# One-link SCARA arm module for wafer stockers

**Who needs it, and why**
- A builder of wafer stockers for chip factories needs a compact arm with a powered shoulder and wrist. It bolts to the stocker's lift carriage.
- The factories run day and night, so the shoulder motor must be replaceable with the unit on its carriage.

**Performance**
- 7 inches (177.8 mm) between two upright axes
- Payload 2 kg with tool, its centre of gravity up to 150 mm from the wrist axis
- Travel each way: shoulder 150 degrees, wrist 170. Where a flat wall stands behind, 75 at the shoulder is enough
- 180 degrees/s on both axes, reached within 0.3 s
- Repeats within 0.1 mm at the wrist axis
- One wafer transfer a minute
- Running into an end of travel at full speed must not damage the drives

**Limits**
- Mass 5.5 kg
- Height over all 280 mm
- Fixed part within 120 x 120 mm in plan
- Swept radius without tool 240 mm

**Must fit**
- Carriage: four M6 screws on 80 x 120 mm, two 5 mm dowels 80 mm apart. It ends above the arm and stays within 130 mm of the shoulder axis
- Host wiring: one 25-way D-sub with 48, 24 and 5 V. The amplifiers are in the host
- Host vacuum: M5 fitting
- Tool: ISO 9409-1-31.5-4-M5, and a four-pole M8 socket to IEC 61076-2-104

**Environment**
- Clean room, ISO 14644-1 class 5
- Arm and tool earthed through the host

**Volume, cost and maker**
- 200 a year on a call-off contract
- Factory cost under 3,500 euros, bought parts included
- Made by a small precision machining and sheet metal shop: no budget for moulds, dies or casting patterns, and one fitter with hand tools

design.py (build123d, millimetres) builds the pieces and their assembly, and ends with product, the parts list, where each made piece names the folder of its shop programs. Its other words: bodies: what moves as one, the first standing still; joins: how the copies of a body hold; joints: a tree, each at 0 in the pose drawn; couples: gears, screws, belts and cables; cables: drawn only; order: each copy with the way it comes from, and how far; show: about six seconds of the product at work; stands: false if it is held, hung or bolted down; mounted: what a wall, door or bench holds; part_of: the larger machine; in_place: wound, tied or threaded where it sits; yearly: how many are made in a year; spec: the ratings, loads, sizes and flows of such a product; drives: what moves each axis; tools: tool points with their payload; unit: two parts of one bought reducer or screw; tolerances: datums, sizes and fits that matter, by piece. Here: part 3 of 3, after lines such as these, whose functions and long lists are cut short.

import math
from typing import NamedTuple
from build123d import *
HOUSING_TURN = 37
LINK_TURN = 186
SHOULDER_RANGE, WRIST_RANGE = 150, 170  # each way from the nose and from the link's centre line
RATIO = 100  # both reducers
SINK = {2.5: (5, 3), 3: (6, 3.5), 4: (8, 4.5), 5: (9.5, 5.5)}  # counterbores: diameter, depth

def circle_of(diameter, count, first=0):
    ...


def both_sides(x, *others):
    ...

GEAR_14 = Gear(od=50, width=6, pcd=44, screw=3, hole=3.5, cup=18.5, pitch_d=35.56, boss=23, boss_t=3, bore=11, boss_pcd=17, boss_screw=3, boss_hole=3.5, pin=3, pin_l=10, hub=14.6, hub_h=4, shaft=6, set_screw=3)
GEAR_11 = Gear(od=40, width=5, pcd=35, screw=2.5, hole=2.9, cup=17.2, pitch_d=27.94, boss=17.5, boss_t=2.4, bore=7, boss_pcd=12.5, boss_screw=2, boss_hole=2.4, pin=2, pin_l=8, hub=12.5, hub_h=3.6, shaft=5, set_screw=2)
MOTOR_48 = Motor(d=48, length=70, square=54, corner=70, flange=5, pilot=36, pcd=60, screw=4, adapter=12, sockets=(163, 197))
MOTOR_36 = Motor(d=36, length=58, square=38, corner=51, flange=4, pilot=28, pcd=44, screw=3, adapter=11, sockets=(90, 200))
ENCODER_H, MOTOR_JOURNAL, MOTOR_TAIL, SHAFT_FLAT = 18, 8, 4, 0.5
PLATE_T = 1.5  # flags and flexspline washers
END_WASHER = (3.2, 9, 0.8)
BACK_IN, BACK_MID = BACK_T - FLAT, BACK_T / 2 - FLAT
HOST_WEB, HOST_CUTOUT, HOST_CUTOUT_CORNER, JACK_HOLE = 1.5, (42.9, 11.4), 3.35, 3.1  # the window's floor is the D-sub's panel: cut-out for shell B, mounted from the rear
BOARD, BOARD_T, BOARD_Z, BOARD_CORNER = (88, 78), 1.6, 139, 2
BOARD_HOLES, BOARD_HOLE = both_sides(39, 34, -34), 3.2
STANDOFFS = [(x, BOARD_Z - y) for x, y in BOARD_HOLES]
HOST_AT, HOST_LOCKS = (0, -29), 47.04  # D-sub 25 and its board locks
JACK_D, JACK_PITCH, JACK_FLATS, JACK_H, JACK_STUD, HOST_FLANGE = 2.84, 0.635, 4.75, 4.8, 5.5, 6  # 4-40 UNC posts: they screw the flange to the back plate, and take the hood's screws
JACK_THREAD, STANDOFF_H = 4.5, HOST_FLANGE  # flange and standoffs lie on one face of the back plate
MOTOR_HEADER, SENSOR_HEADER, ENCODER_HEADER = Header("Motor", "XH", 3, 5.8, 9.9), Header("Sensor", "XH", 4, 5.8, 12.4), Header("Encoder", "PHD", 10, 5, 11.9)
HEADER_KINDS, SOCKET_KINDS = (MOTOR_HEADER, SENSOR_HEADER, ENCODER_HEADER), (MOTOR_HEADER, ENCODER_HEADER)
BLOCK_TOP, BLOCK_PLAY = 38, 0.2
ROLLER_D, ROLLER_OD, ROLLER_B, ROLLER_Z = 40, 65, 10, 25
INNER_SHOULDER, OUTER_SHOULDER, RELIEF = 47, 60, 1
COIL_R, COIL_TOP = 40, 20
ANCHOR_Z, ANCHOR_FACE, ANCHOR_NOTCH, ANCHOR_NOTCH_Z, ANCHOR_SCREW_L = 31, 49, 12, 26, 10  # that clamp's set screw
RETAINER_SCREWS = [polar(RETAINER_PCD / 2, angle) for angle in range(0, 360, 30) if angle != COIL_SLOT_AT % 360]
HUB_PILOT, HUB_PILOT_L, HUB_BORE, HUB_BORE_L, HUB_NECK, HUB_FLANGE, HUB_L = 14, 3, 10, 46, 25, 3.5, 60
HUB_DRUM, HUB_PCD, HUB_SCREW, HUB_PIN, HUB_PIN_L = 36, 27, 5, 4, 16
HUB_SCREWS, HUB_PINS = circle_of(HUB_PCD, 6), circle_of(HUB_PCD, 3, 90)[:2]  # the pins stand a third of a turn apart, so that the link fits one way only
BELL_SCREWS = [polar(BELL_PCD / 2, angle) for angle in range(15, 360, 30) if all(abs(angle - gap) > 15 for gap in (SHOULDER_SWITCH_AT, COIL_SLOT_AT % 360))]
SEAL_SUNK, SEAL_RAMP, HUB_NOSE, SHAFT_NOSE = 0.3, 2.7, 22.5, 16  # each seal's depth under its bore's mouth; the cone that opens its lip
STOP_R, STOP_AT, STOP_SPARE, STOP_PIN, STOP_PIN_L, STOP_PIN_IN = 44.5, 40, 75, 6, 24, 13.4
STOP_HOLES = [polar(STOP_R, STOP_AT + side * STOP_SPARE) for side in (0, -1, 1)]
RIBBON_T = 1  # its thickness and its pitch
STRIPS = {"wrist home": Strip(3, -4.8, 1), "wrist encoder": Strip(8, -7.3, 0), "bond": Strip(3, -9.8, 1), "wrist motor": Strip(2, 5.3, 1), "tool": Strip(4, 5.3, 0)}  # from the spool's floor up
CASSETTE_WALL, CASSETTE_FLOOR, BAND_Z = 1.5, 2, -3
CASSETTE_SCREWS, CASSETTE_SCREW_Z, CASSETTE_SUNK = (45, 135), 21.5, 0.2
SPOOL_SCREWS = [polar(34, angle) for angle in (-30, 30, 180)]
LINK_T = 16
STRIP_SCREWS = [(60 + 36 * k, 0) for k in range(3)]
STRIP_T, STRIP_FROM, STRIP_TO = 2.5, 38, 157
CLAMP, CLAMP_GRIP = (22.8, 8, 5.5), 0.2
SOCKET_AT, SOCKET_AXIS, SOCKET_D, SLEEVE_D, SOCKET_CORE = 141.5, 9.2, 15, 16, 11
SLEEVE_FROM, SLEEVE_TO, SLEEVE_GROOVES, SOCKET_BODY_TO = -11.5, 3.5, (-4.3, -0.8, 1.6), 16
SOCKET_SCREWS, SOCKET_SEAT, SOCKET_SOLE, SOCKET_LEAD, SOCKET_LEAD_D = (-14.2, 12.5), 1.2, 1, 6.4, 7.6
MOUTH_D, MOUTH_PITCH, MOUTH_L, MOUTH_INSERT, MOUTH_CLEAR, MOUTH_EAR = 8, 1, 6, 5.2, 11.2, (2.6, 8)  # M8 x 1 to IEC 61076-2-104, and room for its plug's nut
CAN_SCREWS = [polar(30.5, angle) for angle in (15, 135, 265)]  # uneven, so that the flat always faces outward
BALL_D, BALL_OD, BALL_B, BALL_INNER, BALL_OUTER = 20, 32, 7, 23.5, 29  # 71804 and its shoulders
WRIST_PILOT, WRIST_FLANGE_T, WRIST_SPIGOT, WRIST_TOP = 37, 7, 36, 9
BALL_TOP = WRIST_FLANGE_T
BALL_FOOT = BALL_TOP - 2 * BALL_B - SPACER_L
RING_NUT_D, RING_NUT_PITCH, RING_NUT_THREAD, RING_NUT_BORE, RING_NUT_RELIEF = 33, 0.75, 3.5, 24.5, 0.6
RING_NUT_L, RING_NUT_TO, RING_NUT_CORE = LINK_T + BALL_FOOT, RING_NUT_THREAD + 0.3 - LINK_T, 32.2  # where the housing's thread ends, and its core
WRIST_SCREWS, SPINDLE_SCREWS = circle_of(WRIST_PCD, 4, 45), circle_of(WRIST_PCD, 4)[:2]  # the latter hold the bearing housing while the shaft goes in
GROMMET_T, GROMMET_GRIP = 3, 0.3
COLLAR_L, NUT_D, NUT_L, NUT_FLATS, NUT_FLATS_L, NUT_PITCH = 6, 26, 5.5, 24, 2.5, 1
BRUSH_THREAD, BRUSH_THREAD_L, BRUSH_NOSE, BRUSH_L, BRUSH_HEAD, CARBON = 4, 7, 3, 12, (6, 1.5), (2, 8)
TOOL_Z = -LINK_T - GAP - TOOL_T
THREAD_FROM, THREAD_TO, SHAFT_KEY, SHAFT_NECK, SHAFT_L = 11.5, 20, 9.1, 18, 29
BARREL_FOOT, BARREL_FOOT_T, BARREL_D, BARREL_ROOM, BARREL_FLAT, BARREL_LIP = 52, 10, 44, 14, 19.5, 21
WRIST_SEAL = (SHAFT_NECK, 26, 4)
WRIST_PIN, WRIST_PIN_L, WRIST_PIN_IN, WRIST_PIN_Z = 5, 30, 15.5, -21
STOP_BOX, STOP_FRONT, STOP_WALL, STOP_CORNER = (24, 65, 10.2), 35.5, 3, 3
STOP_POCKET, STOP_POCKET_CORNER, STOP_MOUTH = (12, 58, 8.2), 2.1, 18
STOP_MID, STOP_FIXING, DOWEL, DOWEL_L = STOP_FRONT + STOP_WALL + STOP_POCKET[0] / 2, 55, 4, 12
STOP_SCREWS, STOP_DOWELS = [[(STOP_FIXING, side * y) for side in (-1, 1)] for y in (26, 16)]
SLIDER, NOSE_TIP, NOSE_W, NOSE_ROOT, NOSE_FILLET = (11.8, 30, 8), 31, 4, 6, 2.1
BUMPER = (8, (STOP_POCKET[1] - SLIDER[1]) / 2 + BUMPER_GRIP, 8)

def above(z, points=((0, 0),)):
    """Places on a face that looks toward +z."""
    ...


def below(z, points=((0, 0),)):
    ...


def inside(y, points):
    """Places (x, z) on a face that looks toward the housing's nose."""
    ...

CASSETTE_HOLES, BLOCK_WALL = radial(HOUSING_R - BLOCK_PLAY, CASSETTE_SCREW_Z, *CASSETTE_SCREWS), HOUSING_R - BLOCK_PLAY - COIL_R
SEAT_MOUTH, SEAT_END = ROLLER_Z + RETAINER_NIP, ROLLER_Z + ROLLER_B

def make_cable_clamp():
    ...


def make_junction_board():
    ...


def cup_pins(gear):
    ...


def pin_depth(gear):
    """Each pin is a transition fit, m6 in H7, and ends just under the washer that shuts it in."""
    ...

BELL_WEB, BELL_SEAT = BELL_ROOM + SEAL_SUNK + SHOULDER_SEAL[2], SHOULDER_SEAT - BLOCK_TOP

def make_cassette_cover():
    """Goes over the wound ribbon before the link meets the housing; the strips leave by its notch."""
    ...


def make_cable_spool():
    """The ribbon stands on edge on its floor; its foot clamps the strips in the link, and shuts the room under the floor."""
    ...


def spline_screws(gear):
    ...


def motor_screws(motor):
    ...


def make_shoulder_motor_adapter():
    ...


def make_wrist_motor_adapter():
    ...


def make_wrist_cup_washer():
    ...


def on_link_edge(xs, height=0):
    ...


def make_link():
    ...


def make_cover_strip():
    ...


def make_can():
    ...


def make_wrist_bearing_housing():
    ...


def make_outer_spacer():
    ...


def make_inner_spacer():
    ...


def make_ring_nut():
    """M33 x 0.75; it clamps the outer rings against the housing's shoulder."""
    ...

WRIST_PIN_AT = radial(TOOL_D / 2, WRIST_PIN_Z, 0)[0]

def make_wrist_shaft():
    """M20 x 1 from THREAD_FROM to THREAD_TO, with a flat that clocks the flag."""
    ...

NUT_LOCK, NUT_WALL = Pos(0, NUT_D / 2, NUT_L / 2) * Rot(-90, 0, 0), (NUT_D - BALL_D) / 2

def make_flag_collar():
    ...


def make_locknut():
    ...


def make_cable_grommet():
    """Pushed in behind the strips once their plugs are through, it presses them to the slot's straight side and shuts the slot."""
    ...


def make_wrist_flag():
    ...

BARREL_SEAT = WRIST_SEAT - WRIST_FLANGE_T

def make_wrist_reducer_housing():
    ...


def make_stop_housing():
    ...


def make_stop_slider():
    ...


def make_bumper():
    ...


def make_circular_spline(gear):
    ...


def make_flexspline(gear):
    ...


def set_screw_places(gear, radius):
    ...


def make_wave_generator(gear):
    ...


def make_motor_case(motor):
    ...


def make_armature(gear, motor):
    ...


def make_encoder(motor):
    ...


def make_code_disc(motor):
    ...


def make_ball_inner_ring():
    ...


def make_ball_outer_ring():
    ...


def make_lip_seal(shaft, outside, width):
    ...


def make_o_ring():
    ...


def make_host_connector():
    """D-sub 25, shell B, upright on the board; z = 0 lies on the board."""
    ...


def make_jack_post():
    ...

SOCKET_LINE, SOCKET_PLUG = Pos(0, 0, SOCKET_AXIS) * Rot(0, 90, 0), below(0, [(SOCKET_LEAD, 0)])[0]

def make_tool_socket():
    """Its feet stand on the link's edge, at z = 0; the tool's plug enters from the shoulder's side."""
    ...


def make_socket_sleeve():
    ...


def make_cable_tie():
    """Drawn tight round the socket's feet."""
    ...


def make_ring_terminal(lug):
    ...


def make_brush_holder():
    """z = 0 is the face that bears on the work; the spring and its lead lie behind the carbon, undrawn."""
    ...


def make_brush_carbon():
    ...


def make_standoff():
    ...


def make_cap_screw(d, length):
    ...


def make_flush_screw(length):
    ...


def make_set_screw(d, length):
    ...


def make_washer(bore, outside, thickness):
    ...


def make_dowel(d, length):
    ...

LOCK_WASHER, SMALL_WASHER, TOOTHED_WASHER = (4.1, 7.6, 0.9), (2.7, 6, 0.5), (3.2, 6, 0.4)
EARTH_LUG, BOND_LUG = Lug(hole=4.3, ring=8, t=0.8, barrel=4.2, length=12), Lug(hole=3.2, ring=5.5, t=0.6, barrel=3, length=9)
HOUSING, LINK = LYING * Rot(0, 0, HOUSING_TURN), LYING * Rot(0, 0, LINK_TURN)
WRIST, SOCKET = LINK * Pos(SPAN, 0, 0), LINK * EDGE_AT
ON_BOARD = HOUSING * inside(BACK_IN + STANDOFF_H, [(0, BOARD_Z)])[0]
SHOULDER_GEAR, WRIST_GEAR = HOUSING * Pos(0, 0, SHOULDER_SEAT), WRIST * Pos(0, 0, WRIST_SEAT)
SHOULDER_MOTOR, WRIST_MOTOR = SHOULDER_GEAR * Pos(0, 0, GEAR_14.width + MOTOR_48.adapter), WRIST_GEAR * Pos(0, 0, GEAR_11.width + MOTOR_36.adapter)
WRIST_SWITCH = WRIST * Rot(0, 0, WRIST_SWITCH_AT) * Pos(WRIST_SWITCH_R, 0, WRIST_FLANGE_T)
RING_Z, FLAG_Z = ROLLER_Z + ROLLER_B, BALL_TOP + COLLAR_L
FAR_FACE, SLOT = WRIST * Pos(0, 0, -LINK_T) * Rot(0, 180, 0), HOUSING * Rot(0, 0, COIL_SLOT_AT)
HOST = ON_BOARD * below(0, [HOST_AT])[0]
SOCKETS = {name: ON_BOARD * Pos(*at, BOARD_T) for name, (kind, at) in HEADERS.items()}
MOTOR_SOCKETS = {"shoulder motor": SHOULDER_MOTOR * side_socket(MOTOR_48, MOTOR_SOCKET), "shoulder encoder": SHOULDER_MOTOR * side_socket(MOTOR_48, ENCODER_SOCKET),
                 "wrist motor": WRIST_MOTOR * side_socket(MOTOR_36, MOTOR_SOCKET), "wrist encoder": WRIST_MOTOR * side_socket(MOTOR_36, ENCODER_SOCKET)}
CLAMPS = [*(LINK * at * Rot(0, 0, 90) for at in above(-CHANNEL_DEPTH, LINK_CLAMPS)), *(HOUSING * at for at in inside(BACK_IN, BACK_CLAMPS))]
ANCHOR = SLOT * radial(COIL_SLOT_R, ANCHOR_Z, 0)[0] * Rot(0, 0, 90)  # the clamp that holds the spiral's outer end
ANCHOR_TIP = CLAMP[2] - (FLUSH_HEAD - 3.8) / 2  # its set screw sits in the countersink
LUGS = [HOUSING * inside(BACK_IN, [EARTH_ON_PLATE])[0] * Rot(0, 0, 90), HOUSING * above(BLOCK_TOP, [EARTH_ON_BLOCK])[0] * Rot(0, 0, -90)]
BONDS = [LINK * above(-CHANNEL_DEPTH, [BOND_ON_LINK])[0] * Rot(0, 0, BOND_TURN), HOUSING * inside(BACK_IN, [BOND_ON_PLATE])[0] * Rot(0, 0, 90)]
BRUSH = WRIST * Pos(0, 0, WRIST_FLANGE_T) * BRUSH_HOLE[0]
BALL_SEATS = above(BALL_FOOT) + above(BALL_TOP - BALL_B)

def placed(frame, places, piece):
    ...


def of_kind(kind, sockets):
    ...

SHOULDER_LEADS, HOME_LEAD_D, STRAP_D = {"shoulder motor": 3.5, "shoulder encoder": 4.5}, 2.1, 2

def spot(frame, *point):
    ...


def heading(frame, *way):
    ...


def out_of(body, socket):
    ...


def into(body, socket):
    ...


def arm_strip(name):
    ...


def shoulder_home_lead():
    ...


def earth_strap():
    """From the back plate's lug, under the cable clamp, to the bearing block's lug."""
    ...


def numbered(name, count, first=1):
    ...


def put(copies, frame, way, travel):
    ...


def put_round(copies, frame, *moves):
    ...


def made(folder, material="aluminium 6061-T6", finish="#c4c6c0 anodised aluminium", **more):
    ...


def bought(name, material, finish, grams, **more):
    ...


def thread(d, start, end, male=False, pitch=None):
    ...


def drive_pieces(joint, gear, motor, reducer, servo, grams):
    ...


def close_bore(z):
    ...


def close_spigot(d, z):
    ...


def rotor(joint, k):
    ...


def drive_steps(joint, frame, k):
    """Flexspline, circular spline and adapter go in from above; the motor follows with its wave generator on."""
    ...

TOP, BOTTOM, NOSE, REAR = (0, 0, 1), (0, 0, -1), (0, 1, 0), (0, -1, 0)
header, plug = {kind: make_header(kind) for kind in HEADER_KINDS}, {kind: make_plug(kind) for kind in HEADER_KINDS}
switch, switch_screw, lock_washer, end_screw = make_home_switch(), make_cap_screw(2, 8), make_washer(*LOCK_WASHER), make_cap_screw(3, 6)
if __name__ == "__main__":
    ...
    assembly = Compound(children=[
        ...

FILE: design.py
        *placed(LINK, above(HUB_L + GEAR_14.boss_t + PLATE_T, circle_of(GEAR_14.boss_pcd, 6)), make_cap_screw(3, 12)),  # Shoulder cup screw
        SHOULDER_GEAR * make_wave_generator(GEAR_14),  # Shoulder wave generator-1
        *placed(SHOULDER_GEAR, set_screw_places(GEAR_14, GEAR_14.shaft / 2 - SHAFT_FLAT + 4), make_set_screw(3, 4)),  # Shoulder set screw
        SHOULDER_GEAR * Pos(0, 0, GEAR_14.width) * make_shoulder_motor_adapter(),  # Shoulder motor adapter-1
        *placed(SHOULDER_MOTOR, above(-SINK[3][1], spline_screws(GEAR_14)), make_cap_screw(3, 20)),  # Shoulder adapter screw
        SHOULDER_MOTOR * make_motor_case(MOTOR_48),  # Shoulder motor-1
        SHOULDER_MOTOR * make_armature(GEAR_14, MOTOR_48),  # Shoulder armature-1
        SHOULDER_MOTOR * make_encoder(MOTOR_48),  # Shoulder encoder-1
        SHOULDER_MOTOR * make_code_disc(MOTOR_48),  # Shoulder code disc-1
        *placed(SHOULDER_MOTOR, above(MOTOR_48.flange, motor_screws(MOTOR_48)), make_cap_screw(4, 12)),  # Shoulder motor screw
        *placed(Location(), [SHOULDER_GEAR * below(0)[0], WRIST_GEAR * below(0)[0]], make_washer(*END_WASHER)),  # Shaft washer
        *placed(Location(), [gear * below(-END_WASHER[2])[0] for gear in (SHOULDER_GEAR, WRIST_GEAR)], end_screw),  # Shaft screw
        *placed(HOUSING, inside(BACK_IN, STANDOFFS), make_standoff()),  # Standoff
        ON_BOARD * make_junction_board(),  # Junction board-1
        *placed(ON_BOARD, above(BOARD_T, BOARD_HOLES), make_cap_screw(3, 5)),  # Board screw
        HOST * make_host_connector(),  # Host connector-1
        *placed(HOST, above(HOST_FLANGE + HOST_WEB, both_sides(HOST_LOCKS / 2, 0)), make_jack_post()),  # Jack post
        *placed(Location(), of_kind(MOTOR_HEADER, SOCKETS), header[MOTOR_HEADER]),  # Motor header
        *placed(Location(), of_kind(SENSOR_HEADER, SOCKETS), header[SENSOR_HEADER]),  # Sensor header
        *placed(Location(), of_kind(ENCODER_HEADER, SOCKETS), header[ENCODER_HEADER]),  # Encoder header
        *placed(Location(), of_kind(MOTOR_HEADER, SOCKETS) + of_kind(MOTOR_HEADER, MOTOR_SOCKETS), plug[MOTOR_HEADER]),  # Motor plug
        *placed(Location(), of_kind(SENSOR_HEADER, SOCKETS), plug[SENSOR_HEADER]),  # Sensor plug
        *placed(Location(), of_kind(ENCODER_HEADER, SOCKETS) + of_kind(ENCODER_HEADER, MOTOR_SOCKETS), plug[ENCODER_HEADER]),  # Encoder plug
        *placed(Location(), [*CLAMPS, ANCHOR], make_cable_clamp()),  # Cable clamp
        ANCHOR * Pos(0, 0, ANCHOR_TIP + ANCHOR_SCREW_L) * make_set_screw(5, ANCHOR_SCREW_L),  # Anchor screw-1
        *placed(Location(), [at * Pos(0, 0, CLAMP[2]) for at in CLAMPS], make_flush_screw(10)),  # Clamp screw
        *placed(Location(), LUGS, make_ring_terminal(EARTH_LUG)),  # Earth lug
        *placed(Location(), [at * Pos(0, 0, EARTH_LUG.t) for at in LUGS], lock_washer),  # Lock washer
        *placed(Location(), [at * Pos(0, 0, EARTH_LUG.t + LOCK_WASHER[2]) for at in LUGS], make_cap_screw(4, 8)),  # Earth screw
        *placed(Location(), BONDS, make_ring_terminal(BOND_LUG)),  # Bond lug
        *placed(Location(), [at * Pos(0, 0, BOND_LUG.t) for at in BONDS], make_washer(*TOOTHED_WASHER)),  # Toothed washer
        *placed(Location(), [at * Pos(0, 0, BOND_LUG.t + TOOTHED_WASHER[2]) for at in BONDS], make_cap_screw(3, 5)),  # Bond screw
        LINK * make_link(),  # Link-1
        *placed(LINK, above(-HUB_PIN_L / 2, HUB_PINS), make_dowel(HUB_PIN, HUB_PIN_L)),  # Hub pin
        *placed(LINK, below(SINK[HUB_SCREW][1] - LINK_T, HUB_SCREWS), make_cap_screw(HUB_SCREW, 20)),  # Hub screw
        LINK * Pos(*STOP_HOLES[0], -STOP_PIN_IN) * make_dowel(STOP_PIN, STOP_PIN_L),  # Shoulder stop pin-1
        LINK * make_cable_spool(),  # Cable spool-1
        *placed(LINK, above(BAND_Z - CASSETTE_SUNK, SPOOL_SCREWS), make_flush_screw(10)),  # Spool screw
        HOUSING * make_cassette_cover(),  # Cassette cover-1
        *placed(HOUSING, [at * Pos(0, 0, -CASSETTE_SUNK) for at in CASSETTE_HOLES], make_flush_screw(16)),  # Cassette screw
        LINK * Pos(0, 0, -STRIP_T) * make_cover_strip(),  # Cover strip-1
        *placed(LINK, above(0, STRIP_SCREWS), make_flush_screw(10)),  # Strip screw
        SOCKET * make_tool_socket(),  # Tool socket-1
        SOCKET * SOCKET_LINE * make_socket_sleeve(),  # Socket sleeve-1
        *placed(LINK, on_link_edge(SOCKET_SCREWS, SOCKET_SEAT), make_cap_screw(2.5, 6)),  # Socket screw
        SOCKET * make_cable_tie(),  # Cable tie-1
        FAR_FACE * make_stop_housing(),  # Stop housing-1
        FAR_FACE * Pos(0, 0, STOP_POCKET[2] - SLIDER[2]) * make_stop_slider(),  # Stop slider-1
        *placed(FAR_FACE, above(STOP_POCKET[2] - BUMPER[2], [(STOP_MID, side * (STOP_POCKET[1] - BUMPER[1]) / 2) for side in (-1, 1)]), make_bumper()),  # Bumper
        *placed(FAR_FACE, above(-DOWEL_L / 2, STOP_DOWELS), make_dowel(DOWEL, DOWEL_L)),  # Stop dowel
        *placed(FAR_FACE, above(STOP_BOX[2] - SINK[3][1], STOP_SCREWS), make_cap_screw(3, 12)),  # Stop screw
        WRIST * make_wrist_bearing_housing(),  # Wrist bearing housing-1
        *placed(WRIST, below(SINK[3][1] - LINK_T, SPINDLE_SCREWS), make_cap_screw(3, 18)),  # Spindle screw
        WRIST * Pos(0, 0, WRIST_FLANGE_T / 2) * make_o_ring(),  # O-ring-1
        *placed(WRIST, BALL_SEATS, make_ball_outer_ring()),  # Ball outer ring
        *placed(WRIST, BALL_SEATS, make_ball_inner_ring()),  # Ball inner ring
        WRIST * Pos(0, 0, BALL_FOOT + BALL_B) * make_outer_spacer(),  # Outer spacer-1
        WRIST * Pos(0, 0, BALL_FOOT + BALL_B) * make_inner_spacer(),  # Inner spacer-1
        WRIST * Pos(0, 0, -LINK_T) * make_ring_nut(),  # Ring nut-1
        WRIST * make_wrist_shaft(),  # Wrist shaft-1
        WRIST * WRIST_PIN_AT * Pos(0, 0, -WRIST_PIN_IN) * make_dowel(WRIST_PIN, WRIST_PIN_L),  # Wrist stop pin-1
        WRIST * Pos(0, 0, BALL_TOP) * make_flag_collar(),  # Flag collar-1
        WRIST * Pos(0, 0, FLAG_Z) * make_wrist_flag(),  # Wrist flag-1
        WRIST * Pos(0, 0, FLAG_Z + PLATE_T) * make_locknut(),  # Locknut-1
        WRIST * Pos(0, 0, FLAG_Z + PLATE_T) * NUT_LOCK * make_set_screw(3, NUT_WALL),  # Locknut screw-1
        WRIST * Pos(0, 0, WRIST_FLANGE_T - GROMMET_T) * make_cable_grommet(),  # Cable grommet-1
        WRIST * Pos(0, 0, WRIST_FLANGE_T) * make_wrist_reducer_housing(),  # Wrist reducer housing-1
        WRIST * Pos(0, 0, WRIST_FLANGE_T + BARREL_ROOM + SEAL_SUNK) * make_lip_seal(*WRIST_SEAL),  # Wrist seal-1
        BRUSH * make_brush_holder(),  # Brush holder-1
        BRUSH * make_brush_carbon(),  # Brush carbon-1
        *placed(WRIST, below(SINK[3][1] - LINK_T, WRIST_SCREWS), make_cap_screw(3, 25)),  # Wrist screw
        WRIST_GEAR * make_circular_spline(GEAR_11),  # Wrist circular spline-1
        WRIST_GEAR * make_flexspline(GEAR_11),  # Wrist flexspline-1
        *placed(WRIST, above(SHAFT_L - pin_depth(GEAR_11), cup_pins(GEAR_11)), make_dowel(GEAR_11.pin, GEAR_11.pin_l)),  # Wrist cup pin
        WRIST * Pos(0, 0, SHAFT_L + GEAR_11.boss_t) * make_wrist_cup_washer(),  # Wrist cup washer-1
        *placed(WRIST, above(SHAFT_L + GEAR_11.boss_t + PLATE_T, circle_of(GEAR_11.boss_pcd, 6)), make_cap_screw(2, 8)),  # Wrist cup screw
        WRIST_GEAR * make_wave_generator(GEAR_11),  # Wrist wave generator-1
        *placed(WRIST_GEAR, set_screw_places(GEAR_11, GEAR_11.shaft / 2 - SHAFT_FLAT + 4), make_set_screw(2, 4)),  # Wrist set screw
        WRIST_GEAR * Pos(0, 0, GEAR_11.width) * make_wrist_motor_adapter(),  # Wrist motor adapter-1
        *placed(WRIST_MOTOR, above(-SINK[2.5][1], spline_screws(GEAR_11)), make_cap_screw(2.5, 20)),  # Wrist adapter screw
        WRIST_MOTOR * make_motor_case(MOTOR_36),  # Wrist motor-1
        WRIST_MOTOR * make_armature(GEAR_11, MOTOR_36),  # Wrist armature-1
        WRIST_MOTOR * make_encoder(MOTOR_36),  # Wrist encoder-1
        WRIST_MOTOR * make_code_disc(MOTOR_36),  # Wrist code disc-1
        *placed(WRIST_MOTOR, above(MOTOR_36.flange, motor_screws(MOTOR_36)), make_cap_screw(3, 10)),  # Wrist motor screw
        WRIST * make_can(),  # Can-1
        *placed(WRIST, below(SINK[2.5][1] - LINK_T, CAN_SCREWS), make_cap_screw(2.5, 20)),  # Can screw
    ])

STAINLESS, SHEET = "stainless steel 303", "aluminium 5052-H32"
ROLLER = "crossed roller bearing 40 x 65 x 10, split outer ring, sealed on both sides, 10.6 kN"
BALL = "angular contact ball bearing 71804 AC-2RZ, 20 x 32 x 7, 25 degrees, sealed on both sides, of a pair matched back to back for 200 N, 3.7 kN"
TOOL_SOCKET = "round M8 sensor socket in a saddle, 4 poles and screened shell, IEC 61076-2-104, 30 V 1 A"
EARTH_BRUSH = "shaft earthing brush, silver graphite 2 mm, sprung to 1 N in a brass screw holder M4"
# All but the cover and earth screws are set with a low-outgassing threadlocker, and so is the ring nut.
# The hub screws are A4-80, at 6 N m and 6.5 kN each: friction alone holds the link against 79 N m, where a stop asks 45 and the reducer bears 54.
SCREWS = {"Post screw": "ISO4762 M4x10", "Bracket screw": "ISO4762 M4x16", "Block screw": "ISO4762 M5x12", "Wrap screw": "ISO7380 M3x6", "Large end screw": "ISO4017 M4x10",
          "Small end screw": "ISO4017 M2.5x8", "Small washer": "ISO7089 M2.5", "Ring screw": "ISO4762 M3x16", "Switch screw": "ISO4762 M2x8", "Reducer housing screw": "ISO4762 M4x12",
          "Shoulder set screw": "ISO4026 M3x4", "Shoulder motor screw": "ISO4762 M4x12", "Shaft screw": "ISO4762 M3x6", "Board screw": "ISO4762 M3x5", "Clamp screw": "ISO10642 M3x10",
          "Earth screw": "ISO4762 M4x8", "Bond screw": "ISO4762 M3x5", "Hub screw": "ISO4762 M5x20", "Retainer screw": "ISO10642 M3x10", "Strip screw": "ISO10642 M3x10", "Socket screw": "ISO4762 M2.5x6",
          "Wrist screw": "ISO4762 M3x25", "Wrist set screw": "ISO4026 M2x4", "Wrist motor screw": "ISO4762 M3x10", "Can screw": "ISO4762 M2.5x20", "Spindle screw": "ISO4762 M3x18",
          "Spool screw": "ISO10642 M3x10", "Cassette screw": "ISO10642 M3x16", "Anchor screw": "ISO4026 M5x10", "Stop dowel": "ISO2338 4x12", "Stop screw": "ISO4762 M3x12"}
# Class 12.9. The flexsplines don't rely on their friction: the three pins of each shear at 160 and 53 N m, over twice the reducers' momentary 54 and 25.
REDUCER_SCREWS = {"Shoulder cup screw": "ISO4762 M3x12", "Shoulder adapter screw": "ISO4762 M3x20", "Wrist cup screw": "ISO4762 M2x8", "Wrist adapter screw": "ISO4762 M2.5x20"}
HARD_PINS = {"Shoulder stop pin": (STOP_PIN, STOP_PIN_L), "Wrist stop pin": (WRIST_PIN, WRIST_PIN_L), "Hub pin": (HUB_PIN, HUB_PIN_L),
             "Shoulder cup pin": (GEAR_14.pin, GEAR_14.pin_l), "Wrist cup pin": (GEAR_11.pin, GEAR_11.pin_l)}
BOARD_PLUGS = [*numbered("Motor plug", 2), *numbered("Sensor plug", 3), *numbered("Encoder plug", 2)]
BOARD_HEADERS = [name.replace("plug", "header") for name in BOARD_PLUGS]
AXIS = heading(LINK, *TOP)
OFF_CENTRE = LINK_TURN - HOUSING_TURN - 90

product = {
    "name": "Modular 7-inch SCARA arm unit for wafer handling",
    "yearly": 200,
    "pieces": {
        "Link": made("link", finish="#a9aba3 anodised aluminium"),
        "Cover strip": made("cover_strip", SHEET),
        "Wrap cover": made("wrap_cover", SHEET),
        "End plate": made("end_plate", SHEET),
        "Can": made("can", finish="#b4b6b0 anodised aluminium"),
        "Back plate": made("back_plate"),
        "Bearing block": made("bearing_block"),
        "Post bracket": made("post_bracket"),
        "Post": made("post"),
        "Stop pad": made("stop_pad", "TPU", "black plastic"),
        "Cable grommet": made("cable_grommet", "rubber NBR", "black rubber"),
        "Cable clamp": made("cable_clamp", "acetal (POM)", "white plastic"),
        "Cable spool": made("cable_spool", "acetal (POM)", "white plastic"),
        "Cassette cover": made("cassette_cover", "acetal (POM)", "white plastic"),
        "Junction board": made("junction_board", "FR4", "green plastic"),
        "Output hub": made("output_hub", STAINLESS, "stainless steel"),
        "Clamp ring": made("clamp_ring"),
        "Bearing retainer": made("bearing_retainer"),
        "Shoulder flag": made("shoulder_flag", "stainless steel 304", "stainless steel"),
        "Shoulder reducer housing": made("shoulder_reducer_housing"),
        "Shoulder cup washer": made("shoulder_cup_washer", "stainless spring steel 301", "stainless steel"),
        "Shoulder motor adapter": made("shoulder_motor_adapter"),
        "Wrist bearing housing": made("wrist_bearing_housing", threads=[thread(RING_NUT_D, (0, 0, -LINK_T), (0, 0, RING_NUT_TO), False, RING_NUT_PITCH)]),
        "Outer spacer": made("outer_spacer", STAINLESS, "stainless steel"),
        "Inner spacer": made("inner_spacer", STAINLESS, "stainless steel"),
        "Ring nut": made("ring_nut", "brass C360", "brass", threads=[thread(RING_NUT_D, (0, 0, 0), (0, 0, RING_NUT_THREAD), True, RING_NUT_PITCH)]),
        "Wrist shaft": made("wrist_shaft", STAINLESS, "stainless steel", threads=[thread(BALL_D, (0, 0, THREAD_FROM), (0, 0, THREAD_TO), True, NUT_PITCH)]),
        "Flag collar": made("flag_collar", STAINLESS, "stainless steel"),
        "Wrist flag": made("wrist_flag", "stainless steel 304", "stainless steel"),
        "Locknut": made("locknut", "brass C360", "brass", threads=[thread(BALL_D, (0, 0, 0), (0, 0, NUT_L), False, NUT_PITCH)]),
        "Wrist reducer housing": made("wrist_reducer_housing"),
        "Wrist cup washer": made("wrist_cup_washer", "stainless spring steel 301", "stainless steel"),
        "Wrist motor adapter": made("wrist_motor_adapter"),
        "Stop housing": made("stop_housing"),
        "Stop slider": made("stop_slider", STAINLESS, "stainless steel"),
        "Bumper": made("bumper", "TPU", "black plastic"),
        **drive_pieces("Shoulder", GEAR_14, MOTOR_48, "strain wave reducer, cup component set 14 with Oldham hub and pin holes, 100 to 1, 7.8 N m",
                       "DC servo motor 48 x 70, 48 V 60 W, 0.13 N m, 4400 rpm, with 1024-line optical encoder 5 V, RS-422", (45, 18, 27, 400, 190, 28, 4)),
        **drive_pieces("Wrist", GEAR_11, MOTOR_36, "strain wave reducer, cup component set 11 with pin holes, 100 to 1, 5 N m",
                       "DC servo motor 36 x 58, 48 V 25 W, 0.055 N m, 4400 rpm, with 1024-line optical encoder 5 V, RS-422", (25, 10, 15, 170, 85, 18, 3)),
        "Roller outer ring": bought(ROLLER, "bearing steel", "ground steel", 92.7),
        "Roller inner ring": bought(ROLLER, "bearing steel", "ground steel", 67.3),
        "Ball outer ring": bought(BALL, "bearing steel", "ground steel", 12),
        "Ball inner ring": bought(BALL, "bearing steel", "ground steel", 6),
        "Shoulder seal": bought("rotary shaft seal 25 x 40 x 7, type A, fkm", "rubber FKM", "black rubber", 11.8),
        "Wrist seal": bought("rotary shaft seal 18 x 26 x 4, type A, fkm", "rubber FKM", "black rubber", 2),
        "O-ring": {"bought": "ORING 53x1", "material": "rubber FKM"},
        "Home switch": bought("slotted optical switch, 3.5 mm slot, 5 to 24 V 15 mA, NPN output, with PicoBlade socket", "PBT-GF30", "black plastic", 2),
        "Host connector": bought("D-sub 25 plug, upright for a board, with 4-40 nuts in its flange, 250 V 5 A", "steel", "nickel", 12,
                                 threads=[thread(JACK_D, (x, y, HOST_FLANGE), (x, y, HOST_FLANGE - JACK_THREAD), False, JACK_PITCH) for x, y in both_sides(HOST_LOCKS / 2, 0)]),
        "Jack post": bought("D-sub jack post 4-40 UNC, 4.8 high, with a stud 5.5 long", "brass", "nickel", 0.9,
                            threads=[thread(JACK_D, (0, 0, 0), (0, 0, -JACK_STUD), True, JACK_PITCH), thread(JACK_D, (0, 0, JACK_H), (0, 0, 1), False, JACK_PITCH)]),
        **{f"{kind.use} header": bought(f"JST {kind.series} header, {kind.ways} ways, 250 V 3 A", "PA6", "white plastic", 0.8) for kind in HEADER_KINDS},
        **{f"{kind.use} plug": bought(f"JST {kind.series} keyed plug, {kind.ways} ways, 250 V 3 A", "PA6", "white plastic", 0.8) for kind in HEADER_KINDS},
        "Switch plug": bought("Molex PicoBlade keyed plug, 3 ways, for 26 AWG, 125 V 1 A", "PA6", "white plastic", 0.1),
        "Tool plug": bought("Molex PicoBlade keyed plug, 4 ways, for 26 AWG, 125 V 1 A", "PA6", "white plastic", 0.1),
        "Tool socket": bought(TOOL_SOCKET, "zinc", "#8d8d88 nickel", 14, threads=[thread(MOUTH_D, (SLEEVE_FROM, 0, SOCKET_AXIS), (SLEEVE_FROM + MOUTH_L, 0, SOCKET_AXIS), False, MOUTH_PITCH)]),
        "Socket sleeve": bought(TOOL_SOCKET, "PA6", "#565b66 plastic", 2),
        "Cable tie": bought("cable tie 2.5 x 100, nylon, 80 N", "pa66", "#d9d9bd plastic", 0.3, flexible=True),
        "Earth lug": bought("crimp eye for 1.5 mm2 braid, M4, tinned", "copper", "tin", 1),
        "Bond lug": bought("crimp eye for 0.25 to 0.75 mm2, M3, tinned", "copper", "tin", 0.4),
        "Toothed washer": bought("serrated lock washer M3, DIN 6798 A, 3.2 x 6 x 0.4", "stainless steel 304", "stainless steel", 0.05),
        "Brush holder": bought(EARTH_BRUSH, "brass", "brass", 1, threads=[thread(BRUSH_THREAD, (0, 0, 0), (0, 0, -BRUSH_THREAD_L), True)]),
        "Brush carbon": bought(EARTH_BRUSH, "carbon graphite", "black", 0.1),
        "Standoff": bought("brass board pillar M3, 6 high, with a stud 6 long", "brass", "brass", 1.2,
                           threads=[thread(3, (0, 0, 0), (0, 0, -6), True), thread(3, (0, 0, STANDOFF_H), (0, 0, STANDOFF_H - 4))]),
        "Lock washer": bought("spring lock washer M4, DIN 127 B, 4.1 x 7.6 x 0.9", "stainless steel 304", "stainless steel", 0.2),
        "Shaft washer": bought("large washer ISO7093 M3, 9 x 0.8", "steel", "zinc steel", 0.35),
        "Locknut screw": bought("set screw M3 x 3 with a brass tip", "stainless steel 304", "stainless steel", 0.15, threads=[thread(3, (0, 0, 0), (0, 0, -NUT_WALL), True)]),
        **{name: bought(f"hardened dowel pin {d} m6 x {length}, steel, ISO 8734", "bearing steel", "ground steel", round(0.0061 * d * d * length, 1)) for name, (d, length) in HARD_PINS.items()},
        **{name: {"bought": size, "finish": "stainless steel"} for name, size in SCREWS.items()},
        **{name: {"bought": size, "finish": "blackened steel"} for name, size in REDUCER_SCREWS.items()},
    },
    # The pilots that centre the reducers, and the depth of the crossed roller bearing's seat
    "tolerances": {
        "Bearing block": {"datums": [[0, (ROLLER_OD + OUTER_SHOULDER) / 4, SEAT_END], [0, 0, ROLLER_Z + ROLLER_B / 2], [0, BACK_IN, BLOCK_TOP - 1]],
                          "features": [close_bore(BLOCK_TOP - 1), {"at": [0, COIL_R - 1, SEAT_MOUTH], "place": 0.02}]},
        "Shoulder reducer housing": {"features": [close_spigot(OUTER_SHOULDER, -1), close_bore(BELL_SEAT + 1)]},
        "Shoulder motor adapter": {"features": [close_spigot(GEAR_14.od, 1), close_bore(MOTOR_48.adapter - 1)]},
        "Wrist bearing housing": {"features": [close_spigot(WRIST_SPIGOT, WRIST_TOP - 1)]},
        "Wrist reducer housing": {"features": [close_bore(1), close_bore(BARREL_SEAT + 1)]},
        "Wrist motor adapter": {"features": [close_spigot(GEAR_11.od, 1), close_bore(MOTOR_36.adapter - 1)]},
    },
    "bodies": {
        "base": ["Back plate-1"],
        "arm": ["Link-1", "Output hub-1", "Roller inner ring-1", "Clamp ring-1", "Shoulder flag-1", *numbered("Ring screw", 8), "Shoulder flexspline-1", "Shoulder cup washer-1",
                *numbered("Shoulder cup screw", 6), *numbered("Shoulder cup pin", 3), "Cable spool-1", *numbered("Spool screw", 3), *numbered("Hub pin", 2), *numbered("Hub screw", 6),
                "Shoulder stop pin-1", "Cover strip-1", *numbered("Strip screw", 3), "Bond lug-1", "Toothed washer-1", "Bond screw-1", "Brush holder-1", "Brush carbon-1", "Outer spacer-1", "Ring nut-1",
                *numbered("Cable clamp", 2), *numbered("Clamp screw", 2), "Tool socket-1", "Socket sleeve-1", *numbered("Socket screw", 2), "Cable tie-1", "Switch plug-2", "Tool plug-1",
                "Stop housing-1", "Stop slider-1", *numbered("Bumper", 2), *numbered("Stop dowel", 2), *numbered("Stop screw", 2), *numbered("Spindle screw", 2),
                "Wrist bearing housing-1", "O-ring-1", "Cable grommet-1", *numbered("Ball outer ring", 2), "Home switch-2", *numbered("Switch screw", 2, 3), "Wrist reducer housing-1", "Wrist seal-1",
                *numbered("Wrist screw", 4), "Wrist circular spline-1", "Wrist motor adapter-1", *numbered("Wrist adapter screw", 6), "Wrist motor-1", "Wrist encoder-1",
                *numbered("Wrist motor screw", 4), "Motor plug-4", "Encoder plug-4", "Can-1", *numbered("Can screw", 3)],
        "tool flange": ["Wrist shaft-1", *numbered("Ball inner ring", 2), "Inner spacer-1", "Wrist stop pin-1", "Flag collar-1", "Wrist flag-1", "Locknut-1", "Locknut screw-1", "Wrist flexspline-1",
                        "Wrist cup washer-1", *numbered("Wrist cup screw", 6), *numbered("Wrist cup pin", 3)],
        "shoulder rotor": rotor("Shoulder", 1),
        "wrist rotor": rotor("Wrist", 2),
    },
    "joins": [
        *([pad, "Bearing block-1", "glue"] for pad in numbered("Stop pad", 2)),
        ["Shoulder seal-1", "Shoulder reducer housing-1", "press"], ["Wrist seal-1", "Wrist reducer housing-1", "press"],
        *([pin, "Output hub-1", "press"] for pin in numbered("Hub pin", 2)), ["Shoulder stop pin-1", "Link-1", "press"], ["Wrist stop pin-1", "Wrist shaft-1", "press"],
        *([dowel, "Link-1", "press"] for dowel in numbered("Stop dowel", 2)), *([bumper, "Stop housing-1", "glue"] for bumper in numbered("Bumper", 2)),
        ["Cable grommet-1", "Wrist bearing housing-1", "press"],  # rubber, squeezed into its slot by hand
        *([header, "Junction board-1", "solder"] for header in [*BOARD_HEADERS, "Host connector-1"]),
        # Each plug is held by its friction lock and its contacts, and can be pulled by hand
        *([plug, header, "press"] for plug, header in zip(BOARD_PLUGS, BOARD_HEADERS)),
        ["Motor plug-3", "Shoulder motor-1", "press"], ["Motor plug-4", "Wrist motor-1", "press"],
        ["Encoder plug-3", "Shoulder encoder-1", "press"], ["Encoder plug-4", "Wrist encoder-1", "press"],
        ["Switch plug-1", "Home switch-1", "press"], ["Switch plug-2", "Home switch-2", "press"], ["Tool plug-1", "Tool socket-1", "press"],
        ["Cable tie-1", "Tool socket-1", "tie"],
    ],
    # The ranges are the controller's. The stop pins meet a pad at 153 degrees from the nose, and the slider at 171.7 on the wrist. Pads and bumpers are 95 Shore A:
    # at full speed with the payload, and the motor still pushing, they give 5.4 and 3.1 mm, and keep the reducers under their momentary 54 and 25 N m.
    "joints": [
        {"name": "shoulder", "type": "hinge", "on": "base", "moves": "arm", "at": spot(LINK, 0, 0, ROLLER_Z + ROLLER_B / 2), "axis": AXIS,
         "range": [-SHOULDER_RANGE - OFF_CENTRE, SHOULDER_RANGE - OFF_CENTRE]},
        {"name": "wrist", "type": "hinge", "on": "arm", "moves": "tool flange", "at": spot(WRIST, 0, 0, (WRIST_TOP - LINK_T) / 2), "axis": AXIS, "range": [-WRIST_RANGE, WRIST_RANGE]},
        {"name": "shoulder rotor", "type": "hinge", "on": "base", "moves": "shoulder rotor", "at": spot(SHOULDER_MOTOR, 0, 0, 0), "axis": AXIS},
        {"name": "wrist rotor", "type": "hinge", "on": "arm", "moves": "wrist rotor", "at": spot(WRIST_MOTOR, 0, 0, 0), "axis": AXIS},
    ],
    "couples": [{"follows": f"{joint.lower()} rotor", "drive": joint.lower(), "ratio": -RATIO, "between": [f"{joint} wave generator-1", f"{joint} flexspline-1"], "unit": True}
                for joint in ("Shoulder", "Wrist")],
    # Shoulder: 0.13 N m x 100 x 0.7 gives 9.1, and the reducer is rated 7.8. Wrist: 0.055 N m x 100 x 0.7. Both turn 180 degrees a second at 3000 rpm.
    "drives": [{"joint": "shoulder", "by": ["Shoulder motor-1", "Shoulder armature-1"], "rated": 7.8, "peak": 15, "speed": 180, "brake": False},
               {"joint": "wrist", "by": ["Wrist motor-1", "Wrist armature-1"], "rated": 3.8, "peak": 8, "speed": 180, "brake": False}],
    "tools": [{"on": "Wrist shaft-1", "at": spot(WRIST, 0, 0, TOOL_Z), "payload_kg": 2}],

    # All rails come from the host's controller through the D-sub, and the junction board hands them on.
    # Motor rail, 48 V, 5 A, one amplifier for each axis; the host's stop button and door interlock cut it.
    #   Shoulder motor (1.5 A, 2.5 A peak): a screened twisted pair of 0.25 mm2, 3.5 across. Wrist motor (0.65 A, 1.3 A peak): two ways of the ribbon. Both go to the motor headers.
    # Encoder rail, 5 V, 0.2 A, stays on at a stop. Each encoder has four pairs (supply, and A, B and index with their complements), to the host's RS-422 counters:
    #   the shoulder's twisted, in a screened cable 4.5 across, and the wrist's side by side in eight ways of the ribbon.
    #   The three earthed ways lie between motor and encoder in the spiral, the rib between them in the link, and supply and earth pins between them in the D-sub.
    # Switch rail, 24 V, 0.3 A: both home switches (24 V, 0 V, output; three twisted cores at the shoulder, three ways at the wrist)
    #   and the tool socket (24 V, 0 V, two signals; four ways), to the host's inputs.
    # Earth: D-sub, its jack posts and the back plate. A strap goes on to the bearing block, and three ways of the ribbon (0.42 mm2, under 0.1 ohm) to the lug in the link.
    #   The faces under the lugs, and those between link, can, tool socket, both wrist housings and the brush, are masked from the anodising. The brush earths the tool flange,
    #   and the socket's shell the screen of the tool's lead. No brakes or fans: the axes stand upright in service.
    # The ribbon's five strips are flat: each is drawn along its middle, with its thickness, and is 1 wide for each of its ways.
    "cables": [
        *({"d": RIBBON_T, "finish": {"wrist motor": "black plastic", "bond": "green plastic"}.get(name, "grey plastic"), "through": arm_strip(name)} for name in STRIPS),
        *({"d": d, "finish": "black rubber" if "motor" in name else "grey plastic", "through": [out_of("base", MOTOR_SOCKETS[name]), into("base", SOCKETS[name])]}
          for name, d in SHOULDER_LEADS.items()),
        {"d": HOME_LEAD_D, "finish": "grey plastic", "through": shoulder_home_lead()},
        {"d": STRAP_D, "finish": "copper", "through": earth_strap()},
    ],
    "order": [
        {"put": ["Bearing block-1"]},
        put(numbered("Stop pad", 2), LINK, BOTTOM, 15),
        {"group": "hub", "steps": [{"put": ["Output hub-1"]}, put(numbered("Hub pin", 2), LINK, BOTTOM, 15), put(["Roller inner ring-1", "Roller outer ring-1"], LINK, TOP, 45),
                                   put("Clamp ring-1", LINK, TOP, 35), put("Shoulder flag-1", LINK, TOP, 30), put(numbered("Ring screw", 8), LINK, TOP, 40)]},
        put("@hub", LINK, BOTTOM, 65), put("Bearing retainer-1", LINK, BOTTOM, 40), put(numbered("Retainer screw", len(RETAINER_SCREWS)), LINK, BOTTOM, 45),
        put("Home switch-1", LINK, TOP, 30), put(numbered("Switch screw", 2), LINK, TOP, 35),
        {"group": "shoulder bell", "steps": [{"put": ["Shoulder reducer housing-1"]}, put("Shoulder seal-1", LINK, BOTTOM, 30)]},
        put("@shoulder bell", LINK, TOP, 35), put(numbered("Reducer housing screw", len(BELL_SCREWS)), LINK, TOP, 60),
        put("Earth lug-2", LINK, TOP, 55), put("Lock washer-4", LINK, TOP, 55), put("Earth screw-2", LINK, TOP, 60),
        *drive_steps("Shoulder", HOUSING, 1),
        {"group": "back", "steps": [
            {"put": ["Back plate-1"]}, put(numbered("Standoff", 4), HOUSING, NOSE, 15),
            {"group": "board", "steps": [{"put": ["Junction board-1"]}, put(BOARD_HEADERS, HOUSING, NOSE, 15), put("Host connector-1", HOUSING, REAR, 15)]},
            put("@board", HOUSING, NOSE, 25), put(numbered("Jack post", 2), HOUSING, REAR, 25), put(numbered("Board screw", 4), HOUSING, NOSE, 20),
            put("Earth lug-1", HOUSING, NOSE, 20), put("Lock washer-3", HOUSING, NOSE, 20), put("Earth screw-1", HOUSING, NOSE, 25),
            {"group": "bracket", "steps": [{"put": ["Post bracket-1"]}, put(numbered("Post", 2), LINK, TOP, 10), put(numbered("Post screw", 2), LINK, BOTTOM, 20)]},
            put("@bracket", HOUSING, NOSE, 20), put(numbered("Bracket screw", 2), HOUSING, NOSE, 50)]},
        put("@back", HOUSING, REAR, 80), put(numbered("Block screw", 4), HOUSING, REAR, 25),
        {"group": "arm", "steps": [
            {"put": ["Link-1"]}, put("Shoulder stop pin-1", LINK, TOP, 20), put(numbered("Stop dowel", 2), LINK, BOTTOM, 15),
            {"group": "spindle", "steps": [{"put": ["Wrist bearing housing-1"]}, put(["Ball outer ring-2", "Ball inner ring-2"], LINK, BOTTOM, 30),
                                           put("Outer spacer-1", LINK, BOTTOM, 25), put("Inner spacer-1", LINK, BOTTOM, 25),
                                           put(["Ball outer ring-1", "Ball inner ring-1"], LINK, BOTTOM, 20), put("Ring nut-1", LINK, BOTTOM, 15), put("O-ring-1", LINK, TOP, 15)]},
            put("@spindle", LINK, TOP, 25), put(numbered("Spindle screw", 2), LINK, BOTTOM, 30),
            {"group": "flange", "steps": [{"put": ["Wrist shaft-1"]}, put("Wrist stop pin-1", LINK, (1, 0, 0), 20)]},
            put("@flange", LINK, BOTTOM, 55), put("Flag collar-1", LINK, TOP, 30), put("Wrist flag-1", LINK, TOP, 25), put("Locknut-1", LINK, TOP, 25), put("Locknut screw-1", LINK, (0, 1, 0), 20),
            put("Home switch-2", WRIST_SWITCH, (1, 0, 0), 25), put(numbered("Switch screw", 2, 3), LINK, TOP, 35),
            # The finished harness is laid in the channels here: three plugs go up the wrist's open slot, the motor's first, and the tool's plug out through the link's edge.
            {"group": "socket", "steps": [{"put": ["Tool socket-1", "Socket sleeve-1"]}, put("Tool plug-1", SOCKET, BOTTOM, 10)]},
            put("@socket", SOCKET, TOP, 15), put(numbered("Socket screw", 2), SOCKET, TOP, 30), {"put": ["Cable tie-1"], "in_place": "tied"},
            put("Bond lug-1", LINK, TOP, 45), put("Toothed washer-1", LINK, TOP, 45), put("Bond screw-1", LINK, TOP, 50),
            put("Cable grommet-1", LINK, TOP, 30), put(numbered("Cable clamp", 2), LINK, TOP, 20), put(numbered("Clamp screw", 2), LINK, TOP, 25),
            {"group": "wrist barrel", "steps": [{"put": ["Wrist reducer housing-1"]}, put("Wrist seal-1", LINK, BOTTOM, 25)]},
            put("@wrist barrel", LINK, TOP, 35), put(numbered("Wrist screw", 4), LINK, BOTTOM, 45), put(["Brush holder-1", "Brush carbon-1"], BRUSH, TOP, 25),
            {"group": "wrist stop", "steps": [{"put": ["Stop housing-1"]}, put(numbered("Bumper", 2), LINK, TOP, 15), put("Stop slider-1", LINK, TOP, 15)]},
            put("@wrist stop", LINK, BOTTOM, 20), put(numbered("Stop screw", 2), LINK, BOTTOM, 20),
            *drive_steps("Wrist", WRIST, 2),
            put_round("Motor plug-4", LINK, (0, 0, -8), (0, 30, 0)), put_round("Encoder plug-4", LINK, (0, 0, -8), (-30, 0, 0)), put_round("Switch plug-2", LINK, (0, 0, 6), (0, -30, 0)),
            put("Cover strip-1", LINK, TOP, 145), put(numbered("Strip screw", 3), LINK, TOP, 20),
            # The ribbon's other end is passed up through the spool's gate, wound on the spool in plain view, and shut in by the cover.
            put("Cable spool-1", LINK, TOP, 25), put(numbered("Spool screw", 3), LINK, TOP, 40), put("Cassette cover-1", LINK, TOP, 30)]},
        # Its four plugs and its lug go up the bearing block's slot first.
        put("@arm", LINK, BOTTOM, 160), put(numbered("Hub screw", 6), LINK, BOTTOM, 35),
        *(put(screw, HOUSING * at, TOP, 25) for screw, at in zip(numbered("Cassette screw", 2), CASSETTE_HOLES)),
        put_round("Cable clamp-5", HOUSING, (0, 0, 24), (40, 0, 0)), put("Anchor screw-1", ANCHOR, TOP, 25), put_round("Switch plug-1", HOUSING, (0, 0, 6), (-30, 0, 0)),
        put_round("Cable clamp-3", HOUSING, (0, 8, 0), (-40, 0, 0)), put_round("Cable clamp-4", HOUSING, (0, 8, 0), (40, 0, 0)), put(numbered("Clamp screw", 2, 3), HOUSING, NOSE, 90),
        put("Bond lug-2", HOUSING, NOSE, 90), put("Toothed washer-2", HOUSING, NOSE, 90), put("Bond screw-2", HOUSING, NOSE, 90),
        put(BOARD_PLUGS, HOUSING, NOSE, 80), put_round(["Motor plug-3", "Encoder plug-3"], HOUSING, (0, 0, -8), (-45, 0, 0)),
        put("Can-1", LINK, TOP, 145), put(numbered("Can screw", 3), LINK, BOTTOM, 35),
        put("End plate-1", LINK, TOP, 15), put([*numbered("Lock washer", 2), *numbered("Small washer", 2)], LINK, TOP, 10),
        put([*numbered("Large end screw", 2), *numbered("Small end screw", 2)], LINK, TOP, 20),
        put("Wrap cover-1", HOUSING, NOSE, 105),
        put(numbered("Wrap screw", 4), HOUSING, (-1, 0, 0), 15), put(numbered("Wrap screw", 4, 5), HOUSING, (1, 0, 0), 15),
    ],
    "show": [{"move": {"shoulder": -60, "wrist": 60}, "seconds": 1.2}, {"move": {"shoulder": -95, "wrist": 165}, "seconds": 1},
             {"move": {"shoulder": -185, "wrist": -60}, "seconds": 1.8}, {"move": {"shoulder": 0, "wrist": 0}, "seconds": 2}],
    "stands": False,
    "mounted": ["Back plate-1"],
    "part_of": "wafer stocker",
    "spec": {"grams": 4500,
             "volts": 48, "watts": 105,  # drawn by both motors at their rated torque
             "loads": [{"on": "Wrist shaft-1", "newtons": 20, "way": heading(LINK, *BOTTOM), "at": spot(WRIST, 0, 0, TOOL_Z)},
                       {"joint": "shoulder", "newton_metres": 15}, {"joint": "wrist", "newton_metres": 8}],
             "mates": [["Wrist shaft-1", "PCD 31.5"]]},
}
